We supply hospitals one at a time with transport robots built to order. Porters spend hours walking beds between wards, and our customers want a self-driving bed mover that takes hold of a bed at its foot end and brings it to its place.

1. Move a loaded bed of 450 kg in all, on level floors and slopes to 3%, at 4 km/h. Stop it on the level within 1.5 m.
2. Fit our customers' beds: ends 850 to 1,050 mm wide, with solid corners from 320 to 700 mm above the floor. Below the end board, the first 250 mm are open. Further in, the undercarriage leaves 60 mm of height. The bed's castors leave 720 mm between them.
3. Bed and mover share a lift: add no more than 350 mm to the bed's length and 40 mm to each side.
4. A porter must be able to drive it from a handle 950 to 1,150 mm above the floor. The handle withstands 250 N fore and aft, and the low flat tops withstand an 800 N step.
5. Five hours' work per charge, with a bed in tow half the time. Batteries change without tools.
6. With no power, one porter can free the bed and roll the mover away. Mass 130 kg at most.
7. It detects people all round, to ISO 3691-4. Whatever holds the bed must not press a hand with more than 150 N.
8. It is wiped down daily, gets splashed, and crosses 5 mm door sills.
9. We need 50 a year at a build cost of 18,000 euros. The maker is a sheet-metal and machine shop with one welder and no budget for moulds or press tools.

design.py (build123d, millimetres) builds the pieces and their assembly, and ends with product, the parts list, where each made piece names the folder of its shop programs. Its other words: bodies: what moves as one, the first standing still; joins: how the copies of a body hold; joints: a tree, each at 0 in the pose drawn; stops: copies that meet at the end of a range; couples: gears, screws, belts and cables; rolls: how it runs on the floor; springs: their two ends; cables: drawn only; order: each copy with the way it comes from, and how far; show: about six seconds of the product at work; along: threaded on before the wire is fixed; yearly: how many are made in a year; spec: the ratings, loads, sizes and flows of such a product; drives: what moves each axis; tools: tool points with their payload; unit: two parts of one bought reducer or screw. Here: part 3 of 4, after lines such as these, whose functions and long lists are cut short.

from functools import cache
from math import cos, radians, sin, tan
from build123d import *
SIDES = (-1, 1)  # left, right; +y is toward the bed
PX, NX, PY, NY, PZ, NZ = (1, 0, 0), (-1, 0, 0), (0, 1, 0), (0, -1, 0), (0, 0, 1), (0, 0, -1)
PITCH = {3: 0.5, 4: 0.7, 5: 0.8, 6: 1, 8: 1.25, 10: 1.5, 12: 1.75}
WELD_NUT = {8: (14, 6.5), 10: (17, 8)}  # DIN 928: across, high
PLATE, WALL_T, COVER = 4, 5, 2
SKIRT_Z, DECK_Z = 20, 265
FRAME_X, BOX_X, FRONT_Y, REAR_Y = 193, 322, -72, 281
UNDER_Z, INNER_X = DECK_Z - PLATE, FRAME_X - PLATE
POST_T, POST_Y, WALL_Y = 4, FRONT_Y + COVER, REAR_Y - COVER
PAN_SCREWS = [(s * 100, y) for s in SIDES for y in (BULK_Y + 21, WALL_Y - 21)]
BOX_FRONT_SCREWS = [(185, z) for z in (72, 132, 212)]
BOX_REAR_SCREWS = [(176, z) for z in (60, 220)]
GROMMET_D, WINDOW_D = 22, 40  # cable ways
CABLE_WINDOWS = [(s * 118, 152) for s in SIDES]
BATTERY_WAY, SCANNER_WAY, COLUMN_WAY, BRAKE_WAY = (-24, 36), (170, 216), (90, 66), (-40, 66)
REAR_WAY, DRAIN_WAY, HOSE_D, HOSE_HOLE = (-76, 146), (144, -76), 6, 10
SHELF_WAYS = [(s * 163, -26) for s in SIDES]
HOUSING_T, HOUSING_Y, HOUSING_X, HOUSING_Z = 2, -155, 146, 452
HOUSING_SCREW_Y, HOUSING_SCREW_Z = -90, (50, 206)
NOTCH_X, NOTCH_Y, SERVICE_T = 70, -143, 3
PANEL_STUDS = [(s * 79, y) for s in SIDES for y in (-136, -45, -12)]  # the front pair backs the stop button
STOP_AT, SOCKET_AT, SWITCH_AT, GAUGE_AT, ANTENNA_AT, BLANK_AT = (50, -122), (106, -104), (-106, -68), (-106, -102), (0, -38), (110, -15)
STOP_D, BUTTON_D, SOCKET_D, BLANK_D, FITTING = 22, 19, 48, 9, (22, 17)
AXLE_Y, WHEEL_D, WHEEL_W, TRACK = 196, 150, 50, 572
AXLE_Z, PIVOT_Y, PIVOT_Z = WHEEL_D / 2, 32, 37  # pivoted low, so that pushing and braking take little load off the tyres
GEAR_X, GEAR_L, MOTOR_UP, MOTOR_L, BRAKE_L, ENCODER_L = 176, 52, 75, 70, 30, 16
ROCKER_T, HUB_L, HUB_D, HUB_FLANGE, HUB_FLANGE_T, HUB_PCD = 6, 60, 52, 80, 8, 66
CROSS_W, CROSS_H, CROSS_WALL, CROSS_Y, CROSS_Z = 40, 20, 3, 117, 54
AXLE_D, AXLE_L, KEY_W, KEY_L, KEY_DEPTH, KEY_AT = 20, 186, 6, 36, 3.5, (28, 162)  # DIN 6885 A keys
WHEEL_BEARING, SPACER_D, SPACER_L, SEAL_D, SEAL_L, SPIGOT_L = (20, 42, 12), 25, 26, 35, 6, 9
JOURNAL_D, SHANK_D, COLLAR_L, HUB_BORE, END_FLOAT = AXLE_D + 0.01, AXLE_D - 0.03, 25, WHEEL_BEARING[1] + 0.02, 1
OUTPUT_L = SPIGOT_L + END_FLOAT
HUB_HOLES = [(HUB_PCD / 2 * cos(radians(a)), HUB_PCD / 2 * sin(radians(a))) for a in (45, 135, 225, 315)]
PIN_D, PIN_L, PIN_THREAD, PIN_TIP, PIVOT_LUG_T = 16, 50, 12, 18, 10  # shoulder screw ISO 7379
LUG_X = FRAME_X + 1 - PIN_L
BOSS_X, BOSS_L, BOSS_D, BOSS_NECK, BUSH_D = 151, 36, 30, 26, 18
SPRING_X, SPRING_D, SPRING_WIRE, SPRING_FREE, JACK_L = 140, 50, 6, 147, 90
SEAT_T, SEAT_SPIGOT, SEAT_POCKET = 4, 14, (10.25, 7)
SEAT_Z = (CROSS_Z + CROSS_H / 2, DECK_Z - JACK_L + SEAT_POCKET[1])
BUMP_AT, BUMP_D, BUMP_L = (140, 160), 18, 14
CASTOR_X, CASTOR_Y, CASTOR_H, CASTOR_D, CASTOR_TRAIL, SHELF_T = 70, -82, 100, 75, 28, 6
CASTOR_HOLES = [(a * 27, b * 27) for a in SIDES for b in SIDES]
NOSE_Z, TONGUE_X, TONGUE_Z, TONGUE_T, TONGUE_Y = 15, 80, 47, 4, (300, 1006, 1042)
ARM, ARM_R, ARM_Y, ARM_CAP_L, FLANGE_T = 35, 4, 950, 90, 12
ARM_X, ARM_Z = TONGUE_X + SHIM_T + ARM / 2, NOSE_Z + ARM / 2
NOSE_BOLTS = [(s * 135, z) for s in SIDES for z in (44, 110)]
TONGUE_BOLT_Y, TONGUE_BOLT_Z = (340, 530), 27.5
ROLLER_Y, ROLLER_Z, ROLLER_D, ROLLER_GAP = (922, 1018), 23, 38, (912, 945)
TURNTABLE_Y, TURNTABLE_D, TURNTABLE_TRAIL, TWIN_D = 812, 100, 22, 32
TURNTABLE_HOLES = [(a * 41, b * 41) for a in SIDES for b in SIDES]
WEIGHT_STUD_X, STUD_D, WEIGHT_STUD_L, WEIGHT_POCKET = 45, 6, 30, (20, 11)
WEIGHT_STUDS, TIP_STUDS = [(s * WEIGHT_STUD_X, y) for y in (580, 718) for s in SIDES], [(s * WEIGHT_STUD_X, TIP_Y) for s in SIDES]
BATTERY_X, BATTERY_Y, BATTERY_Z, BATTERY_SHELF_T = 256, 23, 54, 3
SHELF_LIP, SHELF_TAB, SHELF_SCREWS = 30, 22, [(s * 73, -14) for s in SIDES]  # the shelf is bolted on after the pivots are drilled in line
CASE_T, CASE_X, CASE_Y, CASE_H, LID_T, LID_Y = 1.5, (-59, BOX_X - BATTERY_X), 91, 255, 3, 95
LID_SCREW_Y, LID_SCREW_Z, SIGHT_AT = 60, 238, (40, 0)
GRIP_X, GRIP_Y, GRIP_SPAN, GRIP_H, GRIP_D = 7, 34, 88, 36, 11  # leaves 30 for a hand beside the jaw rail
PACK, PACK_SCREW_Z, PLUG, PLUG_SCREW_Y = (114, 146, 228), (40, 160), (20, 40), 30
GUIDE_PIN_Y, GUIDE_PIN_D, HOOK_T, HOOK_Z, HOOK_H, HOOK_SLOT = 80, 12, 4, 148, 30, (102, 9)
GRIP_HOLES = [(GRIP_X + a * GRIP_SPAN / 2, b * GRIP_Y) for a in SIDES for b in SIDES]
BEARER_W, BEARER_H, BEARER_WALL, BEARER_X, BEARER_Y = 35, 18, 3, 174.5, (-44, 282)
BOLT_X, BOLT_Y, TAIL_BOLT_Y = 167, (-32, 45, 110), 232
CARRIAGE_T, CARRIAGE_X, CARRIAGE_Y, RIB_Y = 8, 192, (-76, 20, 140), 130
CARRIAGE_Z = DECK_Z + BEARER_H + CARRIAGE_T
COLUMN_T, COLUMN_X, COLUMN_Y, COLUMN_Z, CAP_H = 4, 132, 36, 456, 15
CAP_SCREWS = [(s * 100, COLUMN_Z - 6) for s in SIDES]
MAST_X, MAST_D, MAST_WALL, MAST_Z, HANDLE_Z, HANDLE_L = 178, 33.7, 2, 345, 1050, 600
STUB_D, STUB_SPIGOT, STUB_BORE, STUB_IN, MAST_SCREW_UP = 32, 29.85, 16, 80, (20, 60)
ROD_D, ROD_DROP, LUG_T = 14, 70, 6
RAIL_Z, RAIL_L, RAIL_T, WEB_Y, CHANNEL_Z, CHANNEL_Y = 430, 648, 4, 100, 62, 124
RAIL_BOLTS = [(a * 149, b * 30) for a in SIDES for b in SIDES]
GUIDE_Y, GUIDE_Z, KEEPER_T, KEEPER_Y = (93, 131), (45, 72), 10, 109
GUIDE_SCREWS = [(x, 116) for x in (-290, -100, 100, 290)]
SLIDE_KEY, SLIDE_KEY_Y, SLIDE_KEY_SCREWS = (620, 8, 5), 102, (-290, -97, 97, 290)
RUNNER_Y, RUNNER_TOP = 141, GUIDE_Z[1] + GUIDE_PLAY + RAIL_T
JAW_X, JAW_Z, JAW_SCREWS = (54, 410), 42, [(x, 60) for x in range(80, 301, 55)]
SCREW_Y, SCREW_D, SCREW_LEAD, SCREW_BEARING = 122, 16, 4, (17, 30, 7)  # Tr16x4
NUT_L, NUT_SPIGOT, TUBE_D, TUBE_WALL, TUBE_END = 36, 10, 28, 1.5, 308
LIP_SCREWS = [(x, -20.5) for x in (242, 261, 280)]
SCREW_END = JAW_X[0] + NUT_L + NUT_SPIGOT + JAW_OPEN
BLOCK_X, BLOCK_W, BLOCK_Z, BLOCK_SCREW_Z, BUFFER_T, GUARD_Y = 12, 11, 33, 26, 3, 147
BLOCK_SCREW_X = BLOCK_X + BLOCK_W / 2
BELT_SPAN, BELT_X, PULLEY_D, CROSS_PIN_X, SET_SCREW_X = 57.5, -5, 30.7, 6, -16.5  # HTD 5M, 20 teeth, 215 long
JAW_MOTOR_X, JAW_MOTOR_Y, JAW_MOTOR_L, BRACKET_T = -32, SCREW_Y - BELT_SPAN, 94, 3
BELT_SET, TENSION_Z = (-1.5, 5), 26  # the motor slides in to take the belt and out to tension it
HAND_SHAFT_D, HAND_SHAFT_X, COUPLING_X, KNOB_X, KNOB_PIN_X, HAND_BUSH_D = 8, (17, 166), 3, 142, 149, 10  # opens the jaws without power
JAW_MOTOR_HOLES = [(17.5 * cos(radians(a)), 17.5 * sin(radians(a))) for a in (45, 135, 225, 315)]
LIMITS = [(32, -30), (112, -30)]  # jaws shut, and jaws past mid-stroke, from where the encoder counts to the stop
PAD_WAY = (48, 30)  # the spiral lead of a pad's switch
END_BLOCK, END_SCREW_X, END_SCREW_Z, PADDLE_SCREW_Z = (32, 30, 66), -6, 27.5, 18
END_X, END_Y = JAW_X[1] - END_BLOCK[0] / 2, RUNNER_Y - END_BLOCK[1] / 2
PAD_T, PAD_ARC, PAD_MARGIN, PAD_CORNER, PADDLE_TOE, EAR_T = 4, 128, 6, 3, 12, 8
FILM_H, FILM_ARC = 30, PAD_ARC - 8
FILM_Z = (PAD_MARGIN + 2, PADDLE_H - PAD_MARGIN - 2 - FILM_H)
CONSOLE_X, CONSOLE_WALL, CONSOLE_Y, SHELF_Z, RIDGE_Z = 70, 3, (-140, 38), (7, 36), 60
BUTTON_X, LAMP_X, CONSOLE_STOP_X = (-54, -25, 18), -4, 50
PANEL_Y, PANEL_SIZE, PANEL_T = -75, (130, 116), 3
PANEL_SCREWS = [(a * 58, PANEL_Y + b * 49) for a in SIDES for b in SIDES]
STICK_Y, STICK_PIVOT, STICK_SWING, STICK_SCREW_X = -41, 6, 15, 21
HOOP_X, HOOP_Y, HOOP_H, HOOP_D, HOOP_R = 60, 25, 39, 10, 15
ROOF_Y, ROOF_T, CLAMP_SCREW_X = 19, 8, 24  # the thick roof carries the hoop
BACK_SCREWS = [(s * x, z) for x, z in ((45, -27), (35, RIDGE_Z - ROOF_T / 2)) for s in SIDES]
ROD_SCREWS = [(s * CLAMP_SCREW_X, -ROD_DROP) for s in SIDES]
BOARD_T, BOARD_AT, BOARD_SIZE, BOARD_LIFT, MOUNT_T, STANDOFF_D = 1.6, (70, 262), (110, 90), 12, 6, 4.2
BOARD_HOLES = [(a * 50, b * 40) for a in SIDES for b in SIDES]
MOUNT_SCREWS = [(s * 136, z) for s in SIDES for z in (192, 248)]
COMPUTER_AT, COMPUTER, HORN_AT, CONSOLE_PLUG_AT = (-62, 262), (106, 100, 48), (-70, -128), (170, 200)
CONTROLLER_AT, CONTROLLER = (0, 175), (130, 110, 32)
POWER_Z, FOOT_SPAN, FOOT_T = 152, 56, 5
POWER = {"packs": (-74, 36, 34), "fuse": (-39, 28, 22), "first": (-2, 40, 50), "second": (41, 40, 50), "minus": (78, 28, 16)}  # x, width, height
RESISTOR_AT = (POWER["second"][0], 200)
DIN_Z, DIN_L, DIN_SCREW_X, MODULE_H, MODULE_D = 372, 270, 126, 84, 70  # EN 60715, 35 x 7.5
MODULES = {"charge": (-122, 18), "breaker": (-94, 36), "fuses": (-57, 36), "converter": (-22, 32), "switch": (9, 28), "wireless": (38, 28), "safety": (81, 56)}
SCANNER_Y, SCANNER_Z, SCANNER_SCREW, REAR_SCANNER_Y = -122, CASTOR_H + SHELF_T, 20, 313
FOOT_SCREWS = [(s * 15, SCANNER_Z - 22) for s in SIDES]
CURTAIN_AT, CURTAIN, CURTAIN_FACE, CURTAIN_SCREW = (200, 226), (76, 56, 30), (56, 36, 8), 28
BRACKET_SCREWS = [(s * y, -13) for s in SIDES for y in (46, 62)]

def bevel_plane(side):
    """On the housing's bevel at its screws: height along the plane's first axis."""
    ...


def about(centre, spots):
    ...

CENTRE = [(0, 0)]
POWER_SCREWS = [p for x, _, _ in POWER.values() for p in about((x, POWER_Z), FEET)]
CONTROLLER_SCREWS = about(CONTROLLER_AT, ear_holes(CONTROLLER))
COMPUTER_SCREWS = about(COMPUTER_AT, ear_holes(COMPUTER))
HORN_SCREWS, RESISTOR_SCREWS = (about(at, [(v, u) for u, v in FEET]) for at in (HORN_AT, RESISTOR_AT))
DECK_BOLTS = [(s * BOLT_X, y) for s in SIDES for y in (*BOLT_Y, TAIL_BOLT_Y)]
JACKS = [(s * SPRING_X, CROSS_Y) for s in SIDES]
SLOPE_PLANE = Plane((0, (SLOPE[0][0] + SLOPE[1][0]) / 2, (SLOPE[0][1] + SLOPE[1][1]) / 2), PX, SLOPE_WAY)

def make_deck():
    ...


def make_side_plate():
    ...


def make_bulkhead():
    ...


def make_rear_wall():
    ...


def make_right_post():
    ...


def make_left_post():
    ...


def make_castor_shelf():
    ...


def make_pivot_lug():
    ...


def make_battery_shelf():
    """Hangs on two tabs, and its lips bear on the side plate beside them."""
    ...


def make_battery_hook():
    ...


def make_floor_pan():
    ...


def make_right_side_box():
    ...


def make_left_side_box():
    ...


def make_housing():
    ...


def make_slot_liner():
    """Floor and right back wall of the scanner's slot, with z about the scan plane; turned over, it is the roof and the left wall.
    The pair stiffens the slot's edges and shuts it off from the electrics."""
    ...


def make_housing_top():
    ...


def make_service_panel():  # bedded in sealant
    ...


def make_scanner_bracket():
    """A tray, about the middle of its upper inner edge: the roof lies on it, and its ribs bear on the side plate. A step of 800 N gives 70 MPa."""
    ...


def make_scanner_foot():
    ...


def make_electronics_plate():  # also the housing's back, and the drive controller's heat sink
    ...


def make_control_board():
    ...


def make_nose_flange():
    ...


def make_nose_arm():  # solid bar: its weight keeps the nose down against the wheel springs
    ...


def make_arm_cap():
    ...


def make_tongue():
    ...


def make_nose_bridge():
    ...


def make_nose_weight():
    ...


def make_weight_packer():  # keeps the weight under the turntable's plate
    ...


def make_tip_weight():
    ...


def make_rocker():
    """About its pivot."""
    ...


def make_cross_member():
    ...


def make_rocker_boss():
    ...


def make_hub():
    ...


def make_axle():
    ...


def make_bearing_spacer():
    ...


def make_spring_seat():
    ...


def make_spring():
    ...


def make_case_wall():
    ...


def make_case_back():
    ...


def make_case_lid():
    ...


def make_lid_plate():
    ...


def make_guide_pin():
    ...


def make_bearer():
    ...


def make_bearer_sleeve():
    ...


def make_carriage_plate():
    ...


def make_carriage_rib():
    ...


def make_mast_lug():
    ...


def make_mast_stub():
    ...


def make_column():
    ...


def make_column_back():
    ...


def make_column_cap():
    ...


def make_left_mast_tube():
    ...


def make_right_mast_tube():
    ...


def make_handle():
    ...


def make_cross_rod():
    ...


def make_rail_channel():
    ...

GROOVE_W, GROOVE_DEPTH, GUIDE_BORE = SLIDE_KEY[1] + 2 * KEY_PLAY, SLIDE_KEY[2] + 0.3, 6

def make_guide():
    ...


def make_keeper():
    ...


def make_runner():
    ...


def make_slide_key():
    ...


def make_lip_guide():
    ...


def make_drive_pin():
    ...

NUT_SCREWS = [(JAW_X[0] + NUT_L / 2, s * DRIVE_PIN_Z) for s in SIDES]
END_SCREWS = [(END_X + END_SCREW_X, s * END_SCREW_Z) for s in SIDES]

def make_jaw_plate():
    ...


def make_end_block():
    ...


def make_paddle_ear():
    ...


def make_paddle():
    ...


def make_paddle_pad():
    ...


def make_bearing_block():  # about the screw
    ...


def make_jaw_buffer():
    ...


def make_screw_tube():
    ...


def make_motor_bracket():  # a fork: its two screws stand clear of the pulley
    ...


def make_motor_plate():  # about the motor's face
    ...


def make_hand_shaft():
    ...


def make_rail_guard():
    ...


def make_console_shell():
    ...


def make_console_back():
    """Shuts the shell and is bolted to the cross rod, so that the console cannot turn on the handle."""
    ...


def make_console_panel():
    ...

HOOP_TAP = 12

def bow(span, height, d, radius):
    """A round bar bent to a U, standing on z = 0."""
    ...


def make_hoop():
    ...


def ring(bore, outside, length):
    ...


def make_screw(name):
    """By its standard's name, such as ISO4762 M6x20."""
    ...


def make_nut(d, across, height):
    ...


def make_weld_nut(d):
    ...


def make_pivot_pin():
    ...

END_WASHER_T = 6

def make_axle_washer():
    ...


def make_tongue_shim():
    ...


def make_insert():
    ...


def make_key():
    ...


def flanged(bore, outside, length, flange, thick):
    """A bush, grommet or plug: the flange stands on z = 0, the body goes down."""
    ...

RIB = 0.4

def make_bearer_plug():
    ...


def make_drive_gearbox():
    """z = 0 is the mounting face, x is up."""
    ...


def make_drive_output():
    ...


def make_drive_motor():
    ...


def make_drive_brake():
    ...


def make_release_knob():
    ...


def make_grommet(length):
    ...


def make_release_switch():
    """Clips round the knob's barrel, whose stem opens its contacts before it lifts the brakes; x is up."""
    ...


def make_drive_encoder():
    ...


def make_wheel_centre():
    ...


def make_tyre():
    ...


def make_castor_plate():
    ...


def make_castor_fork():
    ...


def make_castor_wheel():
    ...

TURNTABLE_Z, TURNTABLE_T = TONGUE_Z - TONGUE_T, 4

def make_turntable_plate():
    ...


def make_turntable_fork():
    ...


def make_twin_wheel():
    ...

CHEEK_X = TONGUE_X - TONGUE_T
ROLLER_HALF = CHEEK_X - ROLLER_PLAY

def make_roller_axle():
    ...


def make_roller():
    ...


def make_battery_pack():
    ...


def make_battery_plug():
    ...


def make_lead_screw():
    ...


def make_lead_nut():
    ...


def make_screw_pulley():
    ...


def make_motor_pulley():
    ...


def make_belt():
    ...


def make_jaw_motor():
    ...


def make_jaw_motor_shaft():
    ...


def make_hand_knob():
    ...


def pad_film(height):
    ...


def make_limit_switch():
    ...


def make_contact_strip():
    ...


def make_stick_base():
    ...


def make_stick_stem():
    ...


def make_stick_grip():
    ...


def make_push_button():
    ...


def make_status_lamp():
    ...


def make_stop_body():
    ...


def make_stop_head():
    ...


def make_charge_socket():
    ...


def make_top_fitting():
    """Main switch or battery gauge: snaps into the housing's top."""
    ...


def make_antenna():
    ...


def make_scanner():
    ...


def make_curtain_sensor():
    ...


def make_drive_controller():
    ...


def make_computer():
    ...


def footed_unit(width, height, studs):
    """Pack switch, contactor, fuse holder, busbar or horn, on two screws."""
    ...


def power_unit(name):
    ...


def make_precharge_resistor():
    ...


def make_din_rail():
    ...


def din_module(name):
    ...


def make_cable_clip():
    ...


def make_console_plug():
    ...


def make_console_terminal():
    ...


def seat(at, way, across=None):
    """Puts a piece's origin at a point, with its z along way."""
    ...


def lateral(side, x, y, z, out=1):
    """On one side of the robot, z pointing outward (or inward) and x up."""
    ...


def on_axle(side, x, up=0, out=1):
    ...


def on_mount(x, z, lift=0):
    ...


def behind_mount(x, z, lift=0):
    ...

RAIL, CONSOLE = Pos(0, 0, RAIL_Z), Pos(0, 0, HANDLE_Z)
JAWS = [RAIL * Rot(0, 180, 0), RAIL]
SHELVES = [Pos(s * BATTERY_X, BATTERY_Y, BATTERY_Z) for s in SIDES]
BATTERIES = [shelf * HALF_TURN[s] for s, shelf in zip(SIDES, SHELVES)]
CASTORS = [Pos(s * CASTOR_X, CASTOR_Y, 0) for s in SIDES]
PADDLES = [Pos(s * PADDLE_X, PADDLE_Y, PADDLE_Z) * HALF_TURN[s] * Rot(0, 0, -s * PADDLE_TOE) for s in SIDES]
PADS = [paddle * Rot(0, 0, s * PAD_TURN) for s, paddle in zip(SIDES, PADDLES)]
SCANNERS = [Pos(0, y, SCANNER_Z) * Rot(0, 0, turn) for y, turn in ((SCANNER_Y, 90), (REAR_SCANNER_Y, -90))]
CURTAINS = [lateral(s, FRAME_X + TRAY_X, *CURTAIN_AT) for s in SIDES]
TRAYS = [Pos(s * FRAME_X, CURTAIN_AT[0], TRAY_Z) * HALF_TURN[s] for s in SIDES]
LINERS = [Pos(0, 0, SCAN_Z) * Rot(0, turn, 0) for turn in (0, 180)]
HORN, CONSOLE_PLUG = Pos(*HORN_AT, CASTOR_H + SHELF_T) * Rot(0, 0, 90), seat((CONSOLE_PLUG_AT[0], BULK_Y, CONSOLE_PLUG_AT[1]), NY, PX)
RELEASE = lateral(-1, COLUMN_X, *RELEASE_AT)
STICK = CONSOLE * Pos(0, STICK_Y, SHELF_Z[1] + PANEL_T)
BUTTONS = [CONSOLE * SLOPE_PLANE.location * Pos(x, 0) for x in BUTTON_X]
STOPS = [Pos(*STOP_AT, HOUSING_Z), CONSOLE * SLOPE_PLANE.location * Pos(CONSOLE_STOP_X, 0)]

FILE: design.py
TOP_Z, HUB_X, AXLE_X = HOUSING_Z + COVER, GEAR_X + ROCKER_T, GEAR_X - GEAR_L
BEARING_X = (GEAR_X + OUTPUT_L, GEAR_X + OUTPUT_L + WHEEL_BEARING[2] + COLLAR_L)
AXLE_ENDS = [on_axle(s, x, 0, out) for s in SIDES for x, out in ((AXLE_X - 1, -1), ((TRACK + WHEEL_W) / 2, 1))]
SCREW_ENDS = [seat((s * SCREW_END, SCREW_Y, RAIL_Z), (s, 0, 0)) for s in SIDES]
JAW_MOTOR = Pos(JAW_MOTOR_X, JAW_MOTOR_Y, RAIL_Z)
CLIPS = [seat((s * 112, 150, UNDER_Z), NZ, PX) for s in SIDES] + [seat((40, WEB_Y - 2 * COLUMN_T - 2, CARRIAGE_Z + 34), PY, PZ)]
RAIL_SEATS = [seat((x, WEB_Y - COLUMN_T, RAIL_Z + z), NY) for x, z in RAIL_BOLTS]

# Each set of screws: its standard, and where the heads bear. Those in tapped metal are set with medium threadlocker
SCREWS = {
    "Carriage bolt": ("ISO4762 M8x40", [Pos(s * BOLT_X, y, CARRIAGE_Z) for s in SIDES for y in BOLT_Y]),
    "Bearer bolt": ("ISO7380 M8x30", [Pos(s * BOLT_X, TAIL_BOLT_Y, DECK_Z + BEARER_H) for s in SIDES]),
    "Nose bolt": ("ISO4762 M8x25", [seat((x, WALL_Y + FLANGE_T, z), PY) for x, z in NOSE_BOLTS]),
    "Tongue bolt": ("ISO7380 M8x55", [lateral(s, ARM_X + ARM / 2, y, TONGUE_BOLT_Z) for s in SIDES for y in TONGUE_BOLT_Y]),
    "Roller screw": ("ISO10642 M5x12", [lateral(s, TONGUE_X, y, ROLLER_Z) for s in SIDES for y in ROLLER_Y]),
    "Turntable screw": ("ISO7380 M4x8", [seat((x, TURNTABLE_Y + y, TURNTABLE_Z - TURNTABLE_T), NZ) for x, y in TURNTABLE_HOLES]),
    "Castor screw": ("ISO4762 M8x10", [c * seat((x, y, CASTOR_H - 3), NZ) for c in CASTORS for x, y in CASTOR_HOLES]),
    "Pan screw": ("ISO7380 M5x8", [seat((x, y, SKIRT_Z - COVER), NZ) for x, y in PAN_SCREWS]),
    "Hub screw": ("ISO4762 M6x25", [on_axle(s, HUB_X + HUB_FLANGE_T) * Pos(*p) for s in SIDES for p in HUB_HOLES]),
    "Axle screw": ("ISO10642 M8x25", [end * Pos(0, 0, END_WASHER_T) for end in AXLE_ENDS]),
    "Bump screw": ("ISO4762 M6x20", [lateral(s, HUB_X + BUMP_L, *BUMP_AT) for s in SIDES]),
    "Seat screw": ("ISO4762 M6x8", [Pos(*p, SEAT_Z[0]) for p in JACKS]),
    "Jack screw": (f"ISO4017 M10x{JACK_L}", [Pos(*p, DECK_Z) for p in JACKS]),  # threaded to its head
    "Box front screw": ("ISO7380 M4x6", [seat((s * x, FRONT_Y, z), NY) for s in SIDES for x, z in BOX_FRONT_SCREWS]),
    "Box rear screw": ("ISO7380 M5x8", [seat((s * x, REAR_Y, z), PY) for s in SIDES for x, z in BOX_REAR_SCREWS]),
    "Housing screw": ("ISO7380 M4x6", [bevel_plane(s).location * Pos(z, 0) for s in SIDES for z in HOUSING_SCREW_Z]),
    "Shelf screw": ("ISO4762 M6x8", [b * seat((FRAME_X + BATTERY_SHELF_T - BATTERY_X, *p), PX) for b in BATTERIES for p in SHELF_SCREWS]),
    "Plug screw": ("ISO7380 M3x6", [b * seat((0, s * PLUG_SCREW_Y, -6), NZ) for b in SHELVES for s in SIDES]),
    "Guide pin screw": ("ISO4762 M4x10", [b * seat((0, s * GUIDE_PIN_Y, -3), NZ) for b in SHELVES for s in SIDES]),
    "Pack screw": ("ISO7380 M5x10", [b * seat((CASE_X[0], 0, z), NX) for b in BATTERIES for z in PACK_SCREW_Z]),
    "Lid screw": ("ISO7380 M3x6", [b * seat((x, s * LID_SCREW_Y, LID_SCREW_Z), way) for b in BATTERIES for x, way in zip(CASE_X, (NX, PX)) for s in SIDES]),
    "Grip screw": ("ISO4762 M5x16", [b * seat((x, y, CASE_H - LID_T), NZ) for b in BATTERIES for x, y in GRIP_HOLES]),
    "Mast screw": ("ISO7380 M6x8", [seat((s * MAST_X, MAST_D / 2, MAST_Z + up), PY) for s in SIDES for up in MAST_SCREW_UP]),
    "Cap screw": ("TAPPING 3.5x13", [seat((x, COLUMN_Y, z), NY) for x, z in CAP_SCREWS]),
    "Guide screw": ("ISO4762 M4x16", [j * Pos(x, y, GUIDE_Z[1] - GUIDE_BORE) for j in JAWS for x, y in GUIDE_SCREWS]),
    "Key screw": ("ISO10642 M4x8", [j * Pos(x, SLIDE_KEY_Y, RUNNER_TOP) for j in JAWS for x in SLIDE_KEY_SCREWS]),
    "Runner screw": ("ISO7380 M4x8", [j * seat((x, RUNNER_Y + RAIL_T, z), PY) for j in JAWS for x, z in JAW_SCREWS]),
    "Nut screw": ("ISO10642 M5x16", [j * seat((x, RUNNER_Y + RAIL_T, z), PY) for j in JAWS for x, z in NUT_SCREWS]),
    "Lip screw": ("ISO7380 M4x12", [j * seat((x, WEB_Y, z), NY) for j in JAWS for x, z in LIP_SCREWS]),
    "End block screw": ("ISO7380 M6x20", [j * seat((x, RUNNER_Y + RAIL_T, z), PY) for j in JAWS for x, z in END_SCREWS]),
    "Paddle screw": ("ISO7380 M6x20", [lateral(s, JAW_X[1] + EAR_T, END_Y, RAIL_Z + b * PADDLE_SCREW_Z) for s in SIDES for b in SIDES]),
    "Block screw": ("ISO4762 M5x20", [seat((s * BLOCK_SCREW_X, WEB_Y - BRACKET_T * (s < 0), RAIL_Z + b * BLOCK_SCREW_Z), NY) for s in SIDES for b in SIDES]),
    "Guard screw": ("ISO7380 M5x12", [seat((s * BLOCK_SCREW_X, GUARD_Y + BRACKET_T, RAIL_Z + b * BLOCK_SCREW_Z), PY) for s in SIDES for b in SIDES]),
    "Stop screw": ("ISO4762 M6x16", [end * Pos(0, 0, 2) for end in SCREW_ENDS]),
    "Jaw motor screw": ("ISO7380 M4x10", [JAW_MOTOR * seat((BRACKET_T, *p), PX) for p in JAW_MOTOR_HOLES]),
    "Tension screw": ("ISO4762 M4x8", [JAW_MOTOR * seat((2 * BRACKET_T, 0, s * TENSION_Z), PX) for s in SIDES]),
    "Pulley set screw": ("ISO4026 M4x6", [Pos(SET_SCREW_X, JAW_MOTOR_Y, RAIL_Z + 9)]),
    "Hoop screw": ("ISO4762 M5x16", [CONSOLE * seat((s * HOOP_X, HOOP_Y, RIDGE_Z - ROOF_T), NZ) for s in SIDES]),
    "Panel screw": ("ISO10642 M3x8", [CONSOLE * Pos(x, y, SHELF_Z[1] + PANEL_T) for x, y in PANEL_SCREWS]),
    "Stick screw": ("ISO7380 M3x10", [STICK * Pos(s * STICK_SCREW_X, 0, 2.5) for s in SIDES]),
    "Console screw": ("ISO4762 M5x45", [CONSOLE * seat((x, CONSOLE_Y[1] + CONSOLE_WALL, z), PY) for x, z in ROD_SCREWS]),
    "Back screw": ("TAPPING 3.5x13", [CONSOLE * seat((x, CONSOLE_Y[1] + CONSOLE_WALL, z), PY) for x, z in BACK_SCREWS]),
    "Front scanner screw": ("ISO4762 M5x12", [SCANNERS[0] * seat((s * SCANNER_SCREW, 0, -SHELF_T), NZ) for s in SIDES]),
    "Rear scanner screw": ("ISO4762 M5x10", [SCANNERS[1] * seat((s * SCANNER_SCREW, 0, -BRACKET_T), NZ) for s in SIDES]),
    "Foot screw": ("ISO4762 M5x8", [seat((x, WALL_Y + BRACKET_T, z), PY) for x, z in FOOT_SCREWS]),
    "Side scanner screw": ("ISO4762 M4x10", [p * seat((0, s * CURTAIN_SCREW, -BRACKET_T), NZ) for p in CURTAINS for s in SIDES]),
    "Bracket screw": ("ISO4762 M5x8", [tray * seat((BRACKET_T, *p), PX) for tray in TRAYS for p in BRACKET_SCREWS]),
    "Mount screw": ("ISO4762 M5x12", [on_mount(*p) for p in MOUNT_SCREWS]),
    "Power screw": ("ISO4762 M4x10", [on_mount(*p, FOOT_T) for p in POWER_SCREWS + RESISTOR_SCREWS] + [behind_mount(*p, FOOT_T) for p in CONTROLLER_SCREWS]),
    "Unit screw": ("ISO4762 M4x10", [on_mount(*p, FOOT_T) for p in COMPUTER_SCREWS] + [Pos(*p, CASTOR_H + SHELF_T + FOOT_T) for p in HORN_SCREWS]),
    "DIN rail screw": ("ISO7380 M4x6", [on_mount(s * DIN_SCREW_X, DIN_Z, 1) for s in SIDES]),
    "Board screw": ("ISO7045 M3x6", [on_mount(*p, BOARD_LIFT - MOUNT_T + BOARD_T) for p in about(BOARD_AT, BOARD_HOLES)]),
}


def copies(piece, places):
    return [place * piece for place in places]


def screws(name):
    standard, places = SCREWS[name]
    return copies(make_screw(standard), places)


if __name__ == "__main__":
    assembly = Compound(children=[
        Location() * make_deck(),  # Deck-1
        *copies(make_side_plate(), [Pos(s * (FRAME_X - PLATE / 2), 0, 0) for s in SIDES]),  # Side plate
        Location() * make_bulkhead(),  # Bulkhead-1
        Location() * make_rear_wall(),  # Rear wall-1
        Location() * make_left_post(),  # Left post-1
        Location() * make_right_post(),  # Right post-1
        Location() * make_castor_shelf(),  # Castor shelf-1
        *copies(make_pivot_lug(), [Pos(s * (LUG_X - PIVOT_LUG_T / 2), PIVOT_Y, PIVOT_Z) for s in SIDES]),  # Pivot lug
        *copies(make_battery_shelf(), BATTERIES),  # Battery shelf
        *copies(make_battery_hook(), [b * Pos(FRAME_X - BATTERY_X, s * GUIDE_PIN_Y, HOOK_Z) for b in BATTERIES for s in SIDES]),  # Battery hook
        Location() * make_floor_pan(),  # Floor pan-1
        Location() * make_left_side_box(),  # Left side box-1
        Location() * make_right_side_box(),  # Right side box-1
        Location() * make_housing(),  # Housing-1
        *copies(make_slot_liner(), LINERS),  # Slot liner
        Location() * make_housing_top(),  # Housing top-1
        Location() * make_service_panel(),  # Service panel-1
        Pos(*BLANK_AT, TOP_Z) * flanged(0, BLANK_D + RIB, 4, BLANK_D + 2, 0.8),  # Blanking plug-1
        *copies(ring(0, 4, 10), [seat((*p, TOP_Z), NZ) for p in PANEL_STUDS]),  # Panel stud
        *copies(make_nut(4, 7, 3.2), [seat((*p, HOUSING_Z - SERVICE_T), NZ) for p in PANEL_STUDS]),  # Panel nut
        Pos(*SOCKET_AT, TOP_Z) * make_charge_socket(),  # Charge socket-1
        seat((*SOCKET_AT, HOUSING_Z), NZ) * ring(SOCKET_D, SOCKET_D + 7, 5),  # Socket nut-1
        Pos(*SWITCH_AT, TOP_Z) * make_top_fitting(),  # Main switch-1
        Pos(*GAUGE_AT, TOP_Z) * make_top_fitting(),  # Battery gauge-1
        Pos(*ANTENNA_AT, HOUSING_Z) * make_antenna(),  # Antenna-1
        *copies(make_stop_body(), STOPS),  # Stop button
        *copies(make_stop_head(), STOPS),  # Stop head
        *copies(ring(STOP_D, STOP_D + 5, 4), [p * seat((0, 0, -t), NZ) for p, t in zip(STOPS, (SERVICE_T, CONSOLE_WALL))]),  # Stop nut

        Location() * make_nose_flange(),  # Nose flange-1
        *copies(make_nose_arm(), [Pos(s * ARM_X, 0, ARM_Z) for s in SIDES]),  # Nose arm
        *copies(make_tongue_shim(), [lateral(s, TONGUE_X, y, TONGUE_BOLT_Z) for s in SIDES for y in TONGUE_BOLT_Y]),  # Tongue shim
        *copies(make_arm_cap(), [Pos(s * ARM_X, ARM_Y, ARM_Z) for s in SIDES]),  # Arm cap
        Location() * make_tongue(),  # Tongue-1
        Location() * make_nose_bridge(),  # Nose bridge-1
        Location() * make_nose_weight(),  # Nose weight-1
        Location() * make_weight_packer(),  # Weight packer-1
        Location() * make_tip_weight(),  # Tip weight-1
        *copies(ring(0, STUD_D, WEIGHT_STUD_L), [seat((*p, TONGUE_Z), NZ) for p in WEIGHT_STUDS + TIP_STUDS]),  # Weight stud
        *copies(make_nut(STUD_D, 10, 7), [seat((*p, NOSE_Z + WEIGHT_POCKET[1]), NZ) for p in WEIGHT_STUDS + TIP_STUDS]),  # Weight nut
        *copies(make_roller_axle(), [lateral(1, 0, y, ROLLER_Z) for y in ROLLER_Y]),  # Roller axle
        *copies(make_roller(), [lateral(1, 0, y, ROLLER_Z) for y in ROLLER_Y]),  # Roller
        Pos(0, TURNTABLE_Y, 0) * make_turntable_plate(),  # Turntable plate-1
        Pos(0, TURNTABLE_Y, 0) * make_turntable_fork(),  # Turntable fork-1
        lateral(1, 0, TURNTABLE_Y + TURNTABLE_TRAIL, TWIN_D / 2) * make_twin_wheel(),  # Twin wheel-1
        *copies(make_castor_plate(), CASTORS),  # Castor plate
        *copies(make_castor_fork(), CASTORS),  # Castor fork
        *copies(make_castor_wheel(), [c * lateral(1, 0, CASTOR_TRAIL, CASTOR_D / 2) for c in CASTORS]),  # Castor wheel
        *copies(make_weld_nut(8), [seat((x, WALL_Y - WALL_T, z), NY, PX) for x, z in NOSE_BOLTS]),  # Nose nut
        *copies(make_nut(8, 13, 9.2), [lateral(s, CHEEK_X, y, TONGUE_BOLT_Z, -1) for s in SIDES for y in TONGUE_BOLT_Y]),  # Tongue nut

        *copies(make_rocker(), [Pos(s * (GEAR_X + ROCKER_T / 2), PIVOT_Y, PIVOT_Z) for s in SIDES]),  # Rocker
        Pos(0, CROSS_Y, CROSS_Z) * make_cross_member(),  # Cross member-1
        *copies(make_rocker_boss(), [lateral(s, BOSS_X, PIVOT_Y, PIVOT_Z) for s in SIDES]),  # Rocker boss
        *copies(flanged(PIN_D + 0.04, BUSH_D + 0.08, 16, 24, 1), [lateral(s, x, PIVOT_Y, PIVOT_Z, out) for s in SIDES for x, out in ((BOSS_X, -1), (BOSS_X + BOSS_L, 1))]),  # Pivot bush
        *copies(make_pivot_pin(), [lateral(s, LUG_X + PIN_L, PIVOT_Y, PIVOT_Z) for s in SIDES]),  # Pivot pin
        *copies(ring(6.2, BUMP_D, BUMP_L), [lateral(s, HUB_X, *BUMP_AT) for s in SIDES]),  # Bump stop
        *copies(make_spring_seat(), [seat((*p, z), way) for p in JACKS for z, way in zip(SEAT_Z, (PZ, NZ))]),  # Spring seat
        *copies(make_spring(), [Pos(*p, SEAT_Z[0] + SEAT_T) for p in JACKS]),  # Spring
        *copies(make_weld_nut(10), [seat((*p, UNDER_Z), NZ, PX) for p in JACKS]),  # Jack nut
        *copies(make_drive_gearbox(), [on_axle(s, GEAR_X) for s in SIDES]),  # Drive gearbox
        *copies(make_drive_output(), [on_axle(s, GEAR_X) for s in SIDES]),  # Drive output
        *copies(make_drive_motor(), [on_axle(s, AXLE_X, MOTOR_UP) for s in SIDES]),  # Drive motor
        *copies(make_drive_brake(), [on_axle(s, AXLE_X - MOTOR_L, MOTOR_UP) for s in SIDES]),  # Drive brake
        *copies(make_drive_encoder(), [on_axle(s, AXLE_X - MOTOR_L - BRAKE_L, MOTOR_UP) for s in SIDES]),  # Drive encoder
        *copies(make_hub(), [on_axle(s, HUB_X) for s in SIDES]),  # Hub
        *copies(make_axle(), [on_axle(s, AXLE_X) for s in SIDES]),  # Axle
        *copies(make_key(), [on_axle(s, AXLE_X + z, AXLE_D / 2 - KEY_DEPTH) for s in SIDES for z in KEY_AT]),  # Key
        *copies(ring(AXLE_D, 27, WHEEL_BEARING[2]), [on_axle(s, x) for s in SIDES for x in BEARING_X]),  # Wheel bearing inner ring
        *copies(ring(27, *WHEEL_BEARING[1:]), [on_axle(s, x) for s in SIDES for x in BEARING_X]),  # Wheel bearing outer ring
        *copies(make_bearing_spacer(), [on_axle(s, (TRACK - WHEEL_W) / 2, out=-1) for s in SIDES]),  # Bearing spacer
        *copies(ring(SPACER_D, SEAL_D + 0.2, SEAL_L), [on_axle(s, HUB_X + HUB_L - SEAL_L) for s in SIDES]),  # Shaft seal
        *copies(make_wheel_centre(), [on_axle(s, TRACK / 2) for s in SIDES]),  # Wheel centre
        *copies(make_tyre(), [on_axle(s, TRACK / 2) for s in SIDES]),  # Tyre
        *copies(make_axle_washer(), AXLE_ENDS),  # Axle washer
        RELEASE * make_release_knob(),  # Release knob-1
        RELEASE * make_release_switch(),  # Release switch-1

        *copies(make_case_wall(), BATTERIES),  # Case wall
        *copies(make_case_back(), BATTERIES),  # Case back
        *copies(make_case_lid(), BATTERIES),  # Case lid
        *copies(make_lid_plate(), [b * Pos(0, 0, CASE_H) for b in BATTERIES]),  # Lid plate
        *copies(flanged(0, BLANK_D + RIB, 2 * LID_T, BLANK_D + 2, 0.8), [b * Pos(*SIGHT_AT, CASE_H + LID_T) for b in BATTERIES]),  # Sight glass
        *copies(bow(GRIP_SPAN, GRIP_H - GRIP_D / 2, GRIP_D, 15), [b * Pos(GRIP_X, s * GRIP_Y, CASE_H + LID_T) for b in BATTERIES for s in SIDES]),  # Battery grip
        *copies(make_battery_pack(), BATTERIES),  # Battery pack
        *copies(make_battery_plug(), SHELVES),  # Battery plug
        *copies(make_guide_pin(), [b * Pos(0, s * GUIDE_PIN_Y, 0) for b in SHELVES for s in SIDES]),  # Guide pin

        *copies(make_bearer(), [Pos(s * BEARER_X, 0, DECK_Z + BEARER_H / 2) * Rot(0, 90 - s * 90, 0) for s in SIDES]),  # Bearer
        *copies(make_bearer_sleeve(), [Pos(*p, DECK_Z) for p in DECK_BOLTS]),  # Bearer sleeve
        *copies(make_bearer_plug(), [seat((s * BEARER_X, y, DECK_Z + BEARER_H / 2), way, PX) for s in SIDES for y, way in zip(BEARER_Y, (NY, PY))]),  # Bearer plug
        seat((MAST_X, 0, DECK_Z), NZ) * flanged(STUB_BORE - 3, STUB_BORE + RIB, BEARER_H + CARRIAGE_T, GROMMET_D - 0.4, PLATE),  # Cable bush-1
        *copies(make_weld_nut(8), [seat((*p, UNDER_Z), NZ, PX) for p in DECK_BOLTS]),  # Deck nut
        Location() * make_carriage_plate(),  # Carriage plate-1
        Pos(0, RIB_Y, CARRIAGE_Z) * make_carriage_rib(),  # Carriage rib-1
        *copies(make_mast_lug(), [Pos(s * MAST_X, 0, CARRIAGE_Z) for s in SIDES]),  # Mast lug
        *copies(make_mast_stub(), [Pos(s * MAST_X, 0, CARRIAGE_Z) for s in SIDES]),  # Mast stub
        Location() * make_column(),  # Column-1
        Pos(0, WEB_Y - 2 * COLUMN_T - 2, CARRIAGE_Z) * make_column_back(),  # Column back-1
        Pos(0, 0, COLUMN_Z) * make_column_cap(),  # Column cap-1
        Pos(-MAST_X, 0, MAST_Z) * make_left_mast_tube(),  # Left mast tube-1
        Pos(MAST_X, 0, MAST_Z) * make_right_mast_tube(),  # Right mast tube-1
        CONSOLE * make_handle(),  # Handle-1
        Pos(0, 0, HANDLE_Z - ROD_DROP) * make_cross_rod(),  # Cross rod-1
        *copies(flanged(0, MAST_D - 2 * MAST_WALL + RIB, 12, MAST_D, 2), [lateral(s, HANDLE_L / 2, 0, HANDLE_Z) for s in SIDES]),  # Handle plug

        RAIL * make_rail_channel(),  # Rail channel-1
        *copies(ring(6.4, 12, 1.6), RAIL_SEATS),  # Rail washer
        *copies(ring(0, 6, 20), [p * Pos(0, 0, -COLUMN_T - RAIL_T) for p in RAIL_SEATS]),  # Rail stud
        *copies(make_nut(6, 10, 7), [p * Pos(0, 0, 1.6) for p in RAIL_SEATS]),  # Rail nut
        *copies(make_guide(), JAWS),  # Guide
        *copies(make_keeper(), JAWS),  # Keeper
        *copies(make_runner(), JAWS),  # Runner
        *copies(make_slide_key(), [j * Pos(0, SLIDE_KEY_Y, RUNNER_TOP - RAIL_T) for j in JAWS]),  # Slide key
        *copies(make_jaw_plate(), JAWS),  # Jaw plate
        *copies(make_lip_guide(), JAWS),  # Lip guide
        *copies(make_drive_pin(), [j * seat((x, RUNNER_Y, z), NY) for j in JAWS for x, z in NUT_SCREWS]),  # Drive pin
        *copies(make_end_block(), [j * Pos(END_X, END_Y, 0) for j in JAWS]),  # End block
        *copies(make_paddle_ear(), [Pos(s * (JAW_X[1] + EAR_T / 2), 0, RAIL_Z) for s in SIDES]),  # Paddle ear
        *copies(make_paddle(), PADDLES),  # Paddle
        *copies(pad_film(FILM_H), [pad * Pos(0, 0, z) for pad in PADS for z in FILM_Z]),  # Pad switch
        *copies(pad_film(FILM_Z[1] - FILM_Z[0] - FILM_H - 2), [pad * Pos(0, 0, FILM_Z[0] + FILM_H + 1) for pad in PADS]),  # Pad tape
        *copies(make_paddle_pad(), PADS),  # Paddle pad
        Pos(0, SCREW_Y, RAIL_Z) * make_lead_screw(),  # Lead screw-1
        *copies(make_lead_nut(), [j * Pos(JAW_X[0], SCREW_Y, 0) for j in JAWS]),  # Lead nut
        *copies(ring(6.6, 22, 2), SCREW_ENDS),  # Stop washer
        *copies(make_screw_tube(), [lateral(s, JAW_X[0] + NUT_L, SCREW_Y, RAIL_Z) for s in SIDES]),  # Screw tube
        *copies(flanged(3, TUBE_D - 2 * TUBE_WALL + RIB, 8, TUBE_D, 3), [lateral(s, TUBE_END, SCREW_Y, RAIL_Z) for s in SIDES]),  # Tube plug
        *copies(make_bearing_block(), [j * Pos(BLOCK_X, SCREW_Y, 0) for j in JAWS]),  # Bearing block
        *copies(ring(SCREW_BEARING[0], 21.2, SCREW_BEARING[2]), [lateral(s, BLOCK_X, SCREW_Y, RAIL_Z) for s in SIDES]),  # Screw bearing inner ring
        *copies(ring(21.2, *SCREW_BEARING[1:]), [lateral(s, BLOCK_X, SCREW_Y, RAIL_Z) for s in SIDES]),  # Screw bearing outer ring
        *copies(make_jaw_buffer(), [lateral(s, BLOCK_X + BLOCK_W, SCREW_Y, RAIL_Z) for s in SIDES]),  # Jaw buffer
        Pos(0, SCREW_Y, RAIL_Z) * make_screw_pulley(),  # Screw pulley-1

        Pos(CROSS_PIN_X, SCREW_Y, RAIL_Z - 12) * ring(0, 4, 24),  # Cross pin-1
        Pos(0, JAW_MOTOR_Y, RAIL_Z) * make_motor_pulley(),  # Motor pulley-1
        Pos(BELT_X, SCREW_Y - BELT_SPAN / 2, RAIL_Z) * make_belt(),  # Belt-1
        RAIL * make_motor_bracket(),  # Motor bracket-1
        JAW_MOTOR * make_motor_plate(),  # Motor plate-1
        JAW_MOTOR * make_jaw_motor(),  # Jaw motor-1
        JAW_MOTOR * make_jaw_motor_shaft(),  # Jaw motor shaft-1
        lateral(1, COUPLING_X, JAW_MOTOR_Y, RAIL_Z) * ring(HAND_SHAFT_D, 19, 25),  # Shaft coupling-1
        Pos(0, JAW_MOTOR_Y, RAIL_Z) * make_hand_shaft(),  # Hand shaft-1
        lateral(1, COLUMN_X, JAW_MOTOR_Y, RAIL_Z) * flanged(HAND_SHAFT_D + 0.3, HAND_BUSH_D + 0.08, COLUMN_T, 15, 1),  # Shaft bush-1
        lateral(1, KNOB_X, JAW_MOTOR_Y, RAIL_Z) * make_hand_knob(),  # Hand knob-1
        Pos(KNOB_PIN_X, JAW_MOTOR_Y, RAIL_Z - 8) * ring(0, 3, 16),  # Knob pin-1
        *copies(make_limit_switch(), [seat((x, WEB_Y, RAIL_Z + z), NY, PZ) for x, z in LIMITS]),  # Limit switch
        RAIL * make_rail_guard(),  # Rail guard-1
        Pos(0, GUARD_Y + BRACKET_T, RAIL_Z) * make_contact_strip(),  # Contact strip-1

        CONSOLE * make_console_shell(),  # Console shell-1
        CONSOLE * make_console_back(),  # Console back-1
        CONSOLE * Pos(0, 0, SHELF_Z[1]) * make_console_panel(),  # Console panel-1
        *copies(make_insert(), [CONSOLE * Pos(x, y, SHELF_Z[1]) for x, y in PANEL_SCREWS]),  # Panel insert
        CONSOLE * Pos(0, HOOP_Y, RIDGE_Z) * make_hoop(),  # Hoop-1
        STICK * make_stick_base(),  # Joystick base-1
        STICK * Pos(0, 0, STICK_PIVOT) * make_stick_stem(),  # Joystick stem-1
        STICK * Pos(0, 0, STICK_PIVOT) * make_stick_grip(),  # Joystick grip-1
        *copies(make_nut(3, 5.5, 4), [STICK * seat((s * STICK_SCREW_X, 0, -PANEL_T), NZ, PY) for s in SIDES]),  # Stick nut
        *copies(make_push_button(), BUTTONS),  # Push button
        *copies(ring(BUTTON_D, BUTTON_D + 4, 3), [p * seat((0, 0, -CONSOLE_WALL), NZ) for p in BUTTONS] + [RELEASE * seat((0, 0, -COLUMN_T), NZ)]),  # Button nut
        CONSOLE * SLOPE_PLANE.location * Pos(LAMP_X, 7) * make_status_lamp(),  # Status lamp-1
        CONSOLE * Pos(0, -112, SHELF_Z[0] + CONSOLE_WALL) * make_console_terminal(),  # Console terminal-1
        CONSOLE_PLUG * make_console_plug(),  # Console plug-1

        *copies(make_scanner(), SCANNERS),  # Scanner
        Location() * make_scanner_foot(),  # Scanner foot-1
        *copies(make_curtain_sensor(), CURTAINS),  # Curtain sensor
        *copies(make_scanner_bracket(), TRAYS),  # Scanner bracket
        behind_mount(*CONTROLLER_AT) * make_drive_controller(),  # Drive controller-1
        on_mount(POWER["packs"][0], POWER_Z) * power_unit("packs"),  # Pack switch-1
        on_mount(POWER["fuse"][0], POWER_Z) * power_unit("fuse"),  # Main fuse-1
        *copies(power_unit("first"), [on_mount(POWER[name][0], POWER_Z) for name in ("first", "second")]),  # Contactor
        on_mount(*RESISTOR_AT) * make_precharge_resistor(),  # Precharge resistor-1
        on_mount(POWER["minus"][0], POWER_Z) * power_unit("minus"),  # Minus busbar-1
        Location() * make_electronics_plate(),  # Electronics plate-1
        on_mount(*COMPUTER_AT) * make_computer(),  # Computer-1
        HORN * footed_unit(42, 26, CENTRE),  # Horn-1
        on_mount(*BOARD_AT, BOARD_LIFT - MOUNT_T) * make_control_board(),  # Control board-1
        *copies(ring(3, STANDOFF_D, BOARD_LIFT), [on_mount(*p, -MOUNT_T) for p in about(BOARD_AT, BOARD_HOLES)]),  # Standoff
        on_mount(0, DIN_Z) * make_din_rail(),  # DIN rail-1
        on_mount(MODULES["charge"][0], DIN_Z) * din_module("charge"),  # Charge relay-1
        on_mount(MODULES["breaker"][0], DIN_Z) * din_module("breaker"),  # Breaker-1
        on_mount(MODULES["fuses"][0], DIN_Z) * din_module("fuses"),  # Fuse block-1
        on_mount(MODULES["converter"][0], DIN_Z) * din_module("converter"),  # Converter-1
        on_mount(MODULES["switch"][0], DIN_Z) * din_module("switch"),  # Ethernet switch-1
        on_mount(MODULES["wireless"][0], DIN_Z) * din_module("wireless"),  # Wireless unit-1
        on_mount(MODULES["safety"][0], DIN_Z) * din_module("safety"),  # Safety controller-1
        *copies(make_grommet(PLATE), [lateral(s, FRAME_X, *p) for p in (BATTERY_WAY, SCANNER_WAY) for s in SIDES]
                + [Pos(*COLUMN_WAY, DECK_Z), Pos(*BRAKE_WAY, DECK_Z)] + [j * seat((PAD_WAY[0], WEB_Y, PAD_WAY[1]), NY) for j in JAWS]),  # Grommet
        *copies(make_grommet(CARRIAGE_T), [Pos(*p, CASTOR_H + SHELF_T) for p in SHELF_WAYS] + [Pos(*COLUMN_WAY, CARRIAGE_Z), seat((REAR_WAY[0], WALL_Y, REAR_WAY[1]), PY)]),  # Long grommet
        Pos(*DRAIN_WAY, CASTOR_H + SHELF_T) * flanged(HOSE_D, HOSE_HOLE + RIB, CARRIAGE_T, HOSE_HOLE + 4, 1.5),  # Hose grommet-1
        *copies(flanged(WINDOW_D - 4, WINDOW_D + RIB, PLATE, WINDOW_D + 5, 1.5), [on_mount(*p, -MOUNT_T) for p in CABLE_WINDOWS]),  # Harness grommet
        *copies(make_cable_clip(), CLIPS),  # Cable clip

        *screws("Carriage bolt"),  # Carriage bolt
        *screws("Bearer bolt"),  # Bearer bolt
        *screws("Nose bolt"),  # Nose bolt
        *screws("Tongue bolt"),  # Tongue bolt
        *screws("Roller screw"),  # Roller screw
        *screws("Turntable screw"),  # Turntable screw
        *screws("Castor screw"),  # Castor screw
        *screws("Pan screw"),  # Pan screw
        *screws("Hub screw"),  # Hub screw
        *screws("Axle screw"),  # Axle screw
        *screws("Bump screw"),  # Bump screw
        *screws("Seat screw"),  # Seat screw
        *screws("Jack screw"),  # Jack screw
        *screws("Box front screw"),  # Box front screw
        *screws("Box rear screw"),  # Box rear screw
        *screws("Housing screw"),  # Housing screw
        *screws("Shelf screw"),  # Shelf screw
        *screws("Plug screw"),  # Plug screw
        *screws("Guide pin screw"),  # Guide pin screw
        *screws("Pack screw"),  # Pack screw
        *screws("Lid screw"),  # Lid screw
        *screws("Grip screw"),  # Grip screw
        *screws("Mast screw"),  # Mast screw
        *screws("Cap screw"),  # Cap screw
        *screws("Guide screw"),  # Guide screw
        *screws("Key screw"),  # Key screw
        *screws("Runner screw"),  # Runner screw
        *screws("Nut screw"),  # Nut screw
        *screws("Lip screw"),  # Lip screw
        *screws("End block screw"),  # End block screw
        *screws("Paddle screw"),  # Paddle screw
        *screws("Block screw"),  # Block screw
        *screws("Guard screw"),  # Guard screw
        *screws("Stop screw"),  # Stop screw
        *screws("Jaw motor screw"),  # Jaw motor screw
        *screws("Tension screw"),  # Tension screw
        *screws("Pulley set screw"),  # Pulley set screw
        *screws("Hoop screw"),  # Hoop screw
        *screws("Panel screw"),  # Panel screw
        *screws("Stick screw"),  # Stick screw
        *screws("Console screw"),  # Console screw
        *screws("Back screw"),  # Back screw
        *screws("Front scanner screw"),  # Front scanner screw
        *screws("Rear scanner screw"),  # Rear scanner screw
        *screws("Foot screw"),  # Foot screw
        *screws("Side scanner screw"),  # Side scanner screw
        *screws("Bracket screw"),  # Bracket screw
        *screws("Mount screw"),  # Mount screw
        *screws("Power screw"),  # Power screw
        *screws("Unit screw"),  # Unit screw
        *screws("DIN rail screw"),  # DIN rail screw
        *screws("Board screw"),  # Board screw
    ])


# ---------------------------------------------------------------- product

WHITE, GREY, DARK, BLACK, ZINC = "#dcdcdc paint", "#77787a paint", "#3c3c3e paint", "black plastic", "zinc steel"
S235, S355, C45, FREE_STEEL = "mild steel S235", "structural steel S355", "steel C45", "free-cutting steel 11SMnPb30"
ALU, ALU_SHEET, POM = "aluminium 6061-T6", "aluminium 5052-H32", "acetal (POM)"
NAMES = {-1: "left", 1: "right"}
HANDS = [(1, -1), (2, 1)]  # copy number and side


def made(material, finish, *names, **more):
    return {name: {"folder": name.lower().replace(" ", "_"), "material": material, "finish": finish, **more} for name in names}


def bought(what, finish, grams, *threads, **more):
    return {"bought": what, "finish": finish, "grams": grams, **({"threads": list(threads)} if threads else {}), **more}


def thread(d, start, way, length, male=False, pitch=None):
    return {"male": male, "d": d, "pitch": pitch or PITCH[d], "from": list(start), "to": [p + w * length for p, w in zip(start, way)]}


def some(name, first, last=None):
    """The names of copies: the first so many, or from first to last."""
    return [f"{name}-{k}" for k in (range(first, last + 1) if last else range(1, first + 1))]


def share(name, k, count):
    """The k-th run of count copies."""
    return some(name, (k - 1) * count + 1, k * count)


def put(names, way=None, travel=30, **more):
    return {"put": [names] if isinstance(names, str) else names, **({"from": list(way), "travel": travel} if way else {}), **more}


def group(name, *steps):
    return {"group": name, "steps": list(steps)}


def fasten(name, first=1, last=None, travel=None, then=()):
    """Steps that drive a set of screws, each along its own axis; then is the rest of the way out."""
    standard, places = SCREWS[name]
    ways = {}
    for k in range(first, (last or len(places)) + 1):
        ways.setdefault(tuple(round(v, 4) for v in Plane(places[k - 1]).z_dir), []).append(f"{name}-{k}")
    travel = travel or float(standard.split("x")[1]) + 2
    return [put(names, path=[[v * travel for v in way], *then]) if then else put(names, way, travel) for way, names in ways.items()]


def point(place, *at):
    return [round(v, 2) for v in (place * Pos(*at)).position]


GEARMOTOR = "brushless gear motor 24 V 250 W 3000 rpm, flat helical 18.75:1, hollow shaft 20, spring brake with cable release, safety encoder"
WHEEL, CASTOR = "drive wheel 150 x 50, soft non-marking polyurethane 75 Shore A with grooved tread, bore 20 with keyway", "swivel castor 75 polyurethane, 100 high"
TURNTABLE, ROLLER = "low turntable castor, twin wheels 32", "pallet roller 38 x 148 with bearings and axle"
LEAD_SCREW, JAW_GEARMOTOR = "lead screw Tr16x4 right and left hand with two grooved bronze block nuts", "DC gear motor 24 V 50 W 4100 rpm 18:1 with encoder"
JOYSTICK, STOP_BUTTON = "two-channel Hall joystick 5 V, three axes, sprung to centre, with enabling switch", "emergency stop button 22 mm, two NC contacts 24 V"

pieces = {
    **made(S235, WHITE, "Deck", "Side plate", "Bulkhead", "Rear wall", "Left post", "Right post", "Castor shelf", "Pivot lug", "Battery hook", "Tongue", "Nose bridge",
           "Carriage plate", "Carriage rib", "Mast lug", "Mast stub", "Column", "Column back", "Rail channel", "Runner", "Jaw plate", "Hoop"),
    **made(S355, WHITE, "Paddle ear", "Paddle"),
    # Covers and cases are light, so that the mass can lie in the nose
    **made(ALU_SHEET, WHITE, "Left side box", "Right side box", "Housing", "Housing top", "Case wall", "Case back", "Case lid", "Battery shelf", "Rail guard",
           "Floor pan", "Electronics plate", "Lid plate", "Scanner bracket", "Scanner foot", "Slot liner"),
    **made(S235, DARK, "Nose flange", "Nose arm", "Bearer", "Bearer sleeve", "Rocker boss", "Cross member", "Nose weight", "Weight packer", "Tip weight"),
    **made(S355, DARK, "Rocker"),
    **made(S235, GREY, "Left mast tube", "Right mast tube", "Handle", "Cross rod"),
    **made(S235, ZINC, "Motor bracket", "Motor plate"),
    **made(C45, ZINC, "Slide key", "Hand shaft"),
    **made(FREE_STEEL, ZINC, "Bearing spacer", "Guide pin", "Drive pin"),
    **made(C45, "blackened steel", "Axle"),
    **made(ALU, "aluminium", "Hub", "Bearing block", "End block", "Spring seat"),
    **made(ALU, DARK, "Screw tube"),
    **made(ALU_SHEET, "#c2c2c4 paint", "Service panel"),
    **made(ALU_SHEET, "#222222 paint", "Console panel"),
    **made(POM, BLACK, "Guide", "Keeper", "Lip guide"),
    **made("PA12", "#4a4a4c plastic", "Arm cap"),
    **made("PA12", "#d4d4d0 plastic", "Column cap"),
    **made("PA12", "#b4b4b4 plastic", "Console shell", "Console back"),
    **made("rubber NBR", "#c8c8c8 plastic", "Paddle pad"),
    **made("rubber NBR", "black rubber", "Jaw buffer"),
    **made("spring steel", "blackened steel", "Spring"),
    **made("FR4", "green plastic", "Control board"),
    **{name: {"bought": standard, "finish": ZINC} for name, (standard, _) in SCREWS.items()},
    "Panel screw": {"bought": SCREWS["Panel screw"][0], "finish": "blackened steel"},
    "Stick screw": {"bought": SCREWS["Stick screw"][0], "finish": "blackened steel"},
    "Tongue nut": {"bought": "ISO7040 M8"},
    **{name: bought(f"square weld nut DIN 928 M{d}", WHITE, grams, thread(d, (0, 0, 0), PZ, WELD_NUT[d][1]), material=S235)
       for name, d, grams in (("Nose nut", 8, 7), ("Deck nut", 8, 7), ("Jack nut", 10, 13))},
    **{f"{name} bearing {part} ring": {"bought": size} for name, size in (("Wheel", "BEARING 6004"), ("Screw", "BEARING 6903")) for part in ("inner", "outer")},
    "Panel stud": {"bought": "STUD M4x10", "finish": WHITE},
    "Panel nut": {"bought": "ISO4032 M4"},
    "Panel insert": {"bought": "INSERT M3x5"},
    "Standoff": {"bought": f"STANDOFF M3x{BOARD_LIFT}"},
    "Rail stud": {"bought": "STUD M6x20", "finish": ZINC},
    "Rail nut": {"bought": "ISO7040 M6"},
    "Weight stud": {"bought": f"STUD M{STUD_D}x{WEIGHT_STUD_L}", "finish": WHITE},
    "Weight nut": {"bought": "ISO7040 M6"},
    "Stick nut": {"bought": "ISO10511 M3"},
    "Rail washer": {"bought": "ISO7089 M6"},
    "Knob pin": {"bought": "ISO2338 3x16"},
    "Cross pin": {"bought": "ISO2338 4x24"},
    "Pivot pin": bought("shoulder screw ISO 7379, 16 x 50, M12", "blackened steel", 130, thread(PIN_THREAD, (0, 0, -PIN_L), NZ, PIN_TIP, True), material="alloy steel 42CrMo4"),
    "Tongue shim": bought("slotted shim 22 x 22 x 1.5", "steel", 4, material="stainless steel 304"),
    "Axle washer": bought("countersunk shaft end washer 8.4 x 28 x 6", ZINC, 23, material="steel"),
    "Stop washer": bought("large washer DIN 440, 6.6 x 22 x 2", ZINC, 5, material="steel"),
    "Key": bought("parallel key DIN 6885 A 6 x 6 x 36", "steel", 10, material=C45),
    "Pivot bush": bought("flanged polymer bush 16 x 18 x 17", "#d8c890 plastic", 2, material=POM),
    "Shaft bush": bought("flanged polymer bush 8 x 10 x 5", BLACK, 1, material=POM),
    "Bump stop": bought("rubber buffer bush 18 x 14 on a steel sleeve", "black rubber", 8, material="rubber NR"),
    "Shaft seal": bought("lip seal 25 x 35 x 6", "black rubber", 5, material="rubber NBR"),
    "Grommet": bought("cable grommet for a 22 hole", "black rubber", 2, material="rubber EPDM"),
    "Long grommet": bought("cable grommet for a 22 hole, walls to 8", "black rubber", 2, material="rubber EPDM"),
    "Hose grommet": bought("grommet for a 10 hole, walls to 8", "black rubber", 0.6, material="rubber EPDM"),
    "Harness grommet": bought("cable grommet for a 40 hole", "black rubber", 4, material="rubber EPDM"),
    "Cable clip": bought("self-adhesive tie mount with its cable tie", BLACK, 1, material="PA6"),
    "Cable bush": bought("cable bush for a 16 hole", "black rubber", 3, material="rubber EPDM"),
    "Handle plug": bought("ribbed tube plug 33.7", "#505052 plastic", 6, material="TPE"),
    "Tube plug": bought("ribbed tube plug 28, vented", BLACK, 4, material="TPE"),
    "Blanking plug": bought("blanking plug for a 9 hole", "#c2c2c4 plastic", 1, material="TPE"),
    "Sight glass": bought("clear sealing plug for a 9 hole", "clear", 1, material="silicone"),
    "Bearer plug": bought("ribbed tube plug 35 x 18", "#303030 plastic", 3, material="TPE"),
    "Drive gearbox": bought(GEARMOTOR, "aluminium", 1700, *[thread(6, (*p, 0), NZ, 14) for p in HUB_HOLES]),
    "Drive output": bought(GEARMOTOR, "steel", 250),
    "Drive motor": bought(GEARMOTOR, "black paint", 1400),
    "Drive brake": bought(GEARMOTOR, ZINC, 550),
    "Drive encoder": bought(GEARMOTOR, BLACK, 90),
    "Release knob": bought("locking pull knob with two Bowden cables", BLACK, 110, thread(BUTTON_D, (0, 0, 0), NZ, 12, True, 1)),
    "Release switch": bought("clip-on contact block for the pull knob, safety switch with two positively opening NC contacts 24 V", "#c9c41e plastic", 25),
    "Wheel centre": bought(WHEEL, "aluminium", 650, material="aluminium"),
    "Tyre": bought(WHEEL, "#8a8a8c plastic", 370, material="TPU"),
    "Castor plate": bought(CASTOR, ZINC, 180, material="steel"),
    "Castor fork": bought(CASTOR, ZINC, 170, material="steel"),
    "Castor wheel": bought(CASTOR, "#8a8a8c plastic", 120),
    "Turntable plate": bought(TURNTABLE, WHITE, 400, material="steel"),
    "Turntable fork": bought(TURNTABLE, ZINC, 300, material="steel"),
    "Twin wheel": bought(TURNTABLE, "#8a8a8c plastic", 50),
    "Roller axle": bought(ROLLER, "steel", 90, *[thread(5, (0, 0, s * ROLLER_HALF), (0, 0, -s), 14) for s in SIDES], material="steel"),
    "Roller": bought(ROLLER, "#606062 plastic", 200),
    "Battery pack": bought("LiFePO4 battery pack 25.6 V 25 Ah with BMS protection, fuse, thermistor and blind-mate socket", "#2b4a7a plastic", 6500,
                           *[thread(5, (CASE_X[0] + CASE_T, 0, z), PX, 10) for z in PACK_SCREW_Z]),
    "Battery plug": bought("floating blind-mate battery connector 50 A, touch-proof", BLACK, 50),
    "Battery grip": bought("bow handle 88, polyamide with brass bushes", "#262626 plastic", 25, *[thread(5, (s * GRIP_SPAN / 2, 0, 0), PZ, HOOP_TAP) for s in SIDES]),
    "Lead screw": bought(LEAD_SCREW, "steel", 580, *[thread(6, (s * SCREW_END, 0, 0), (-s, 0, 0), 16) for s in SIDES], material=C45),
    "Lead nut": bought(LEAD_SCREW, "brass", 270, material="phosphor bronze"),
    "Screw pulley": bought("timing pulley HTD 5M, 20 teeth, bore 17", "steel", 60, material="steel"),
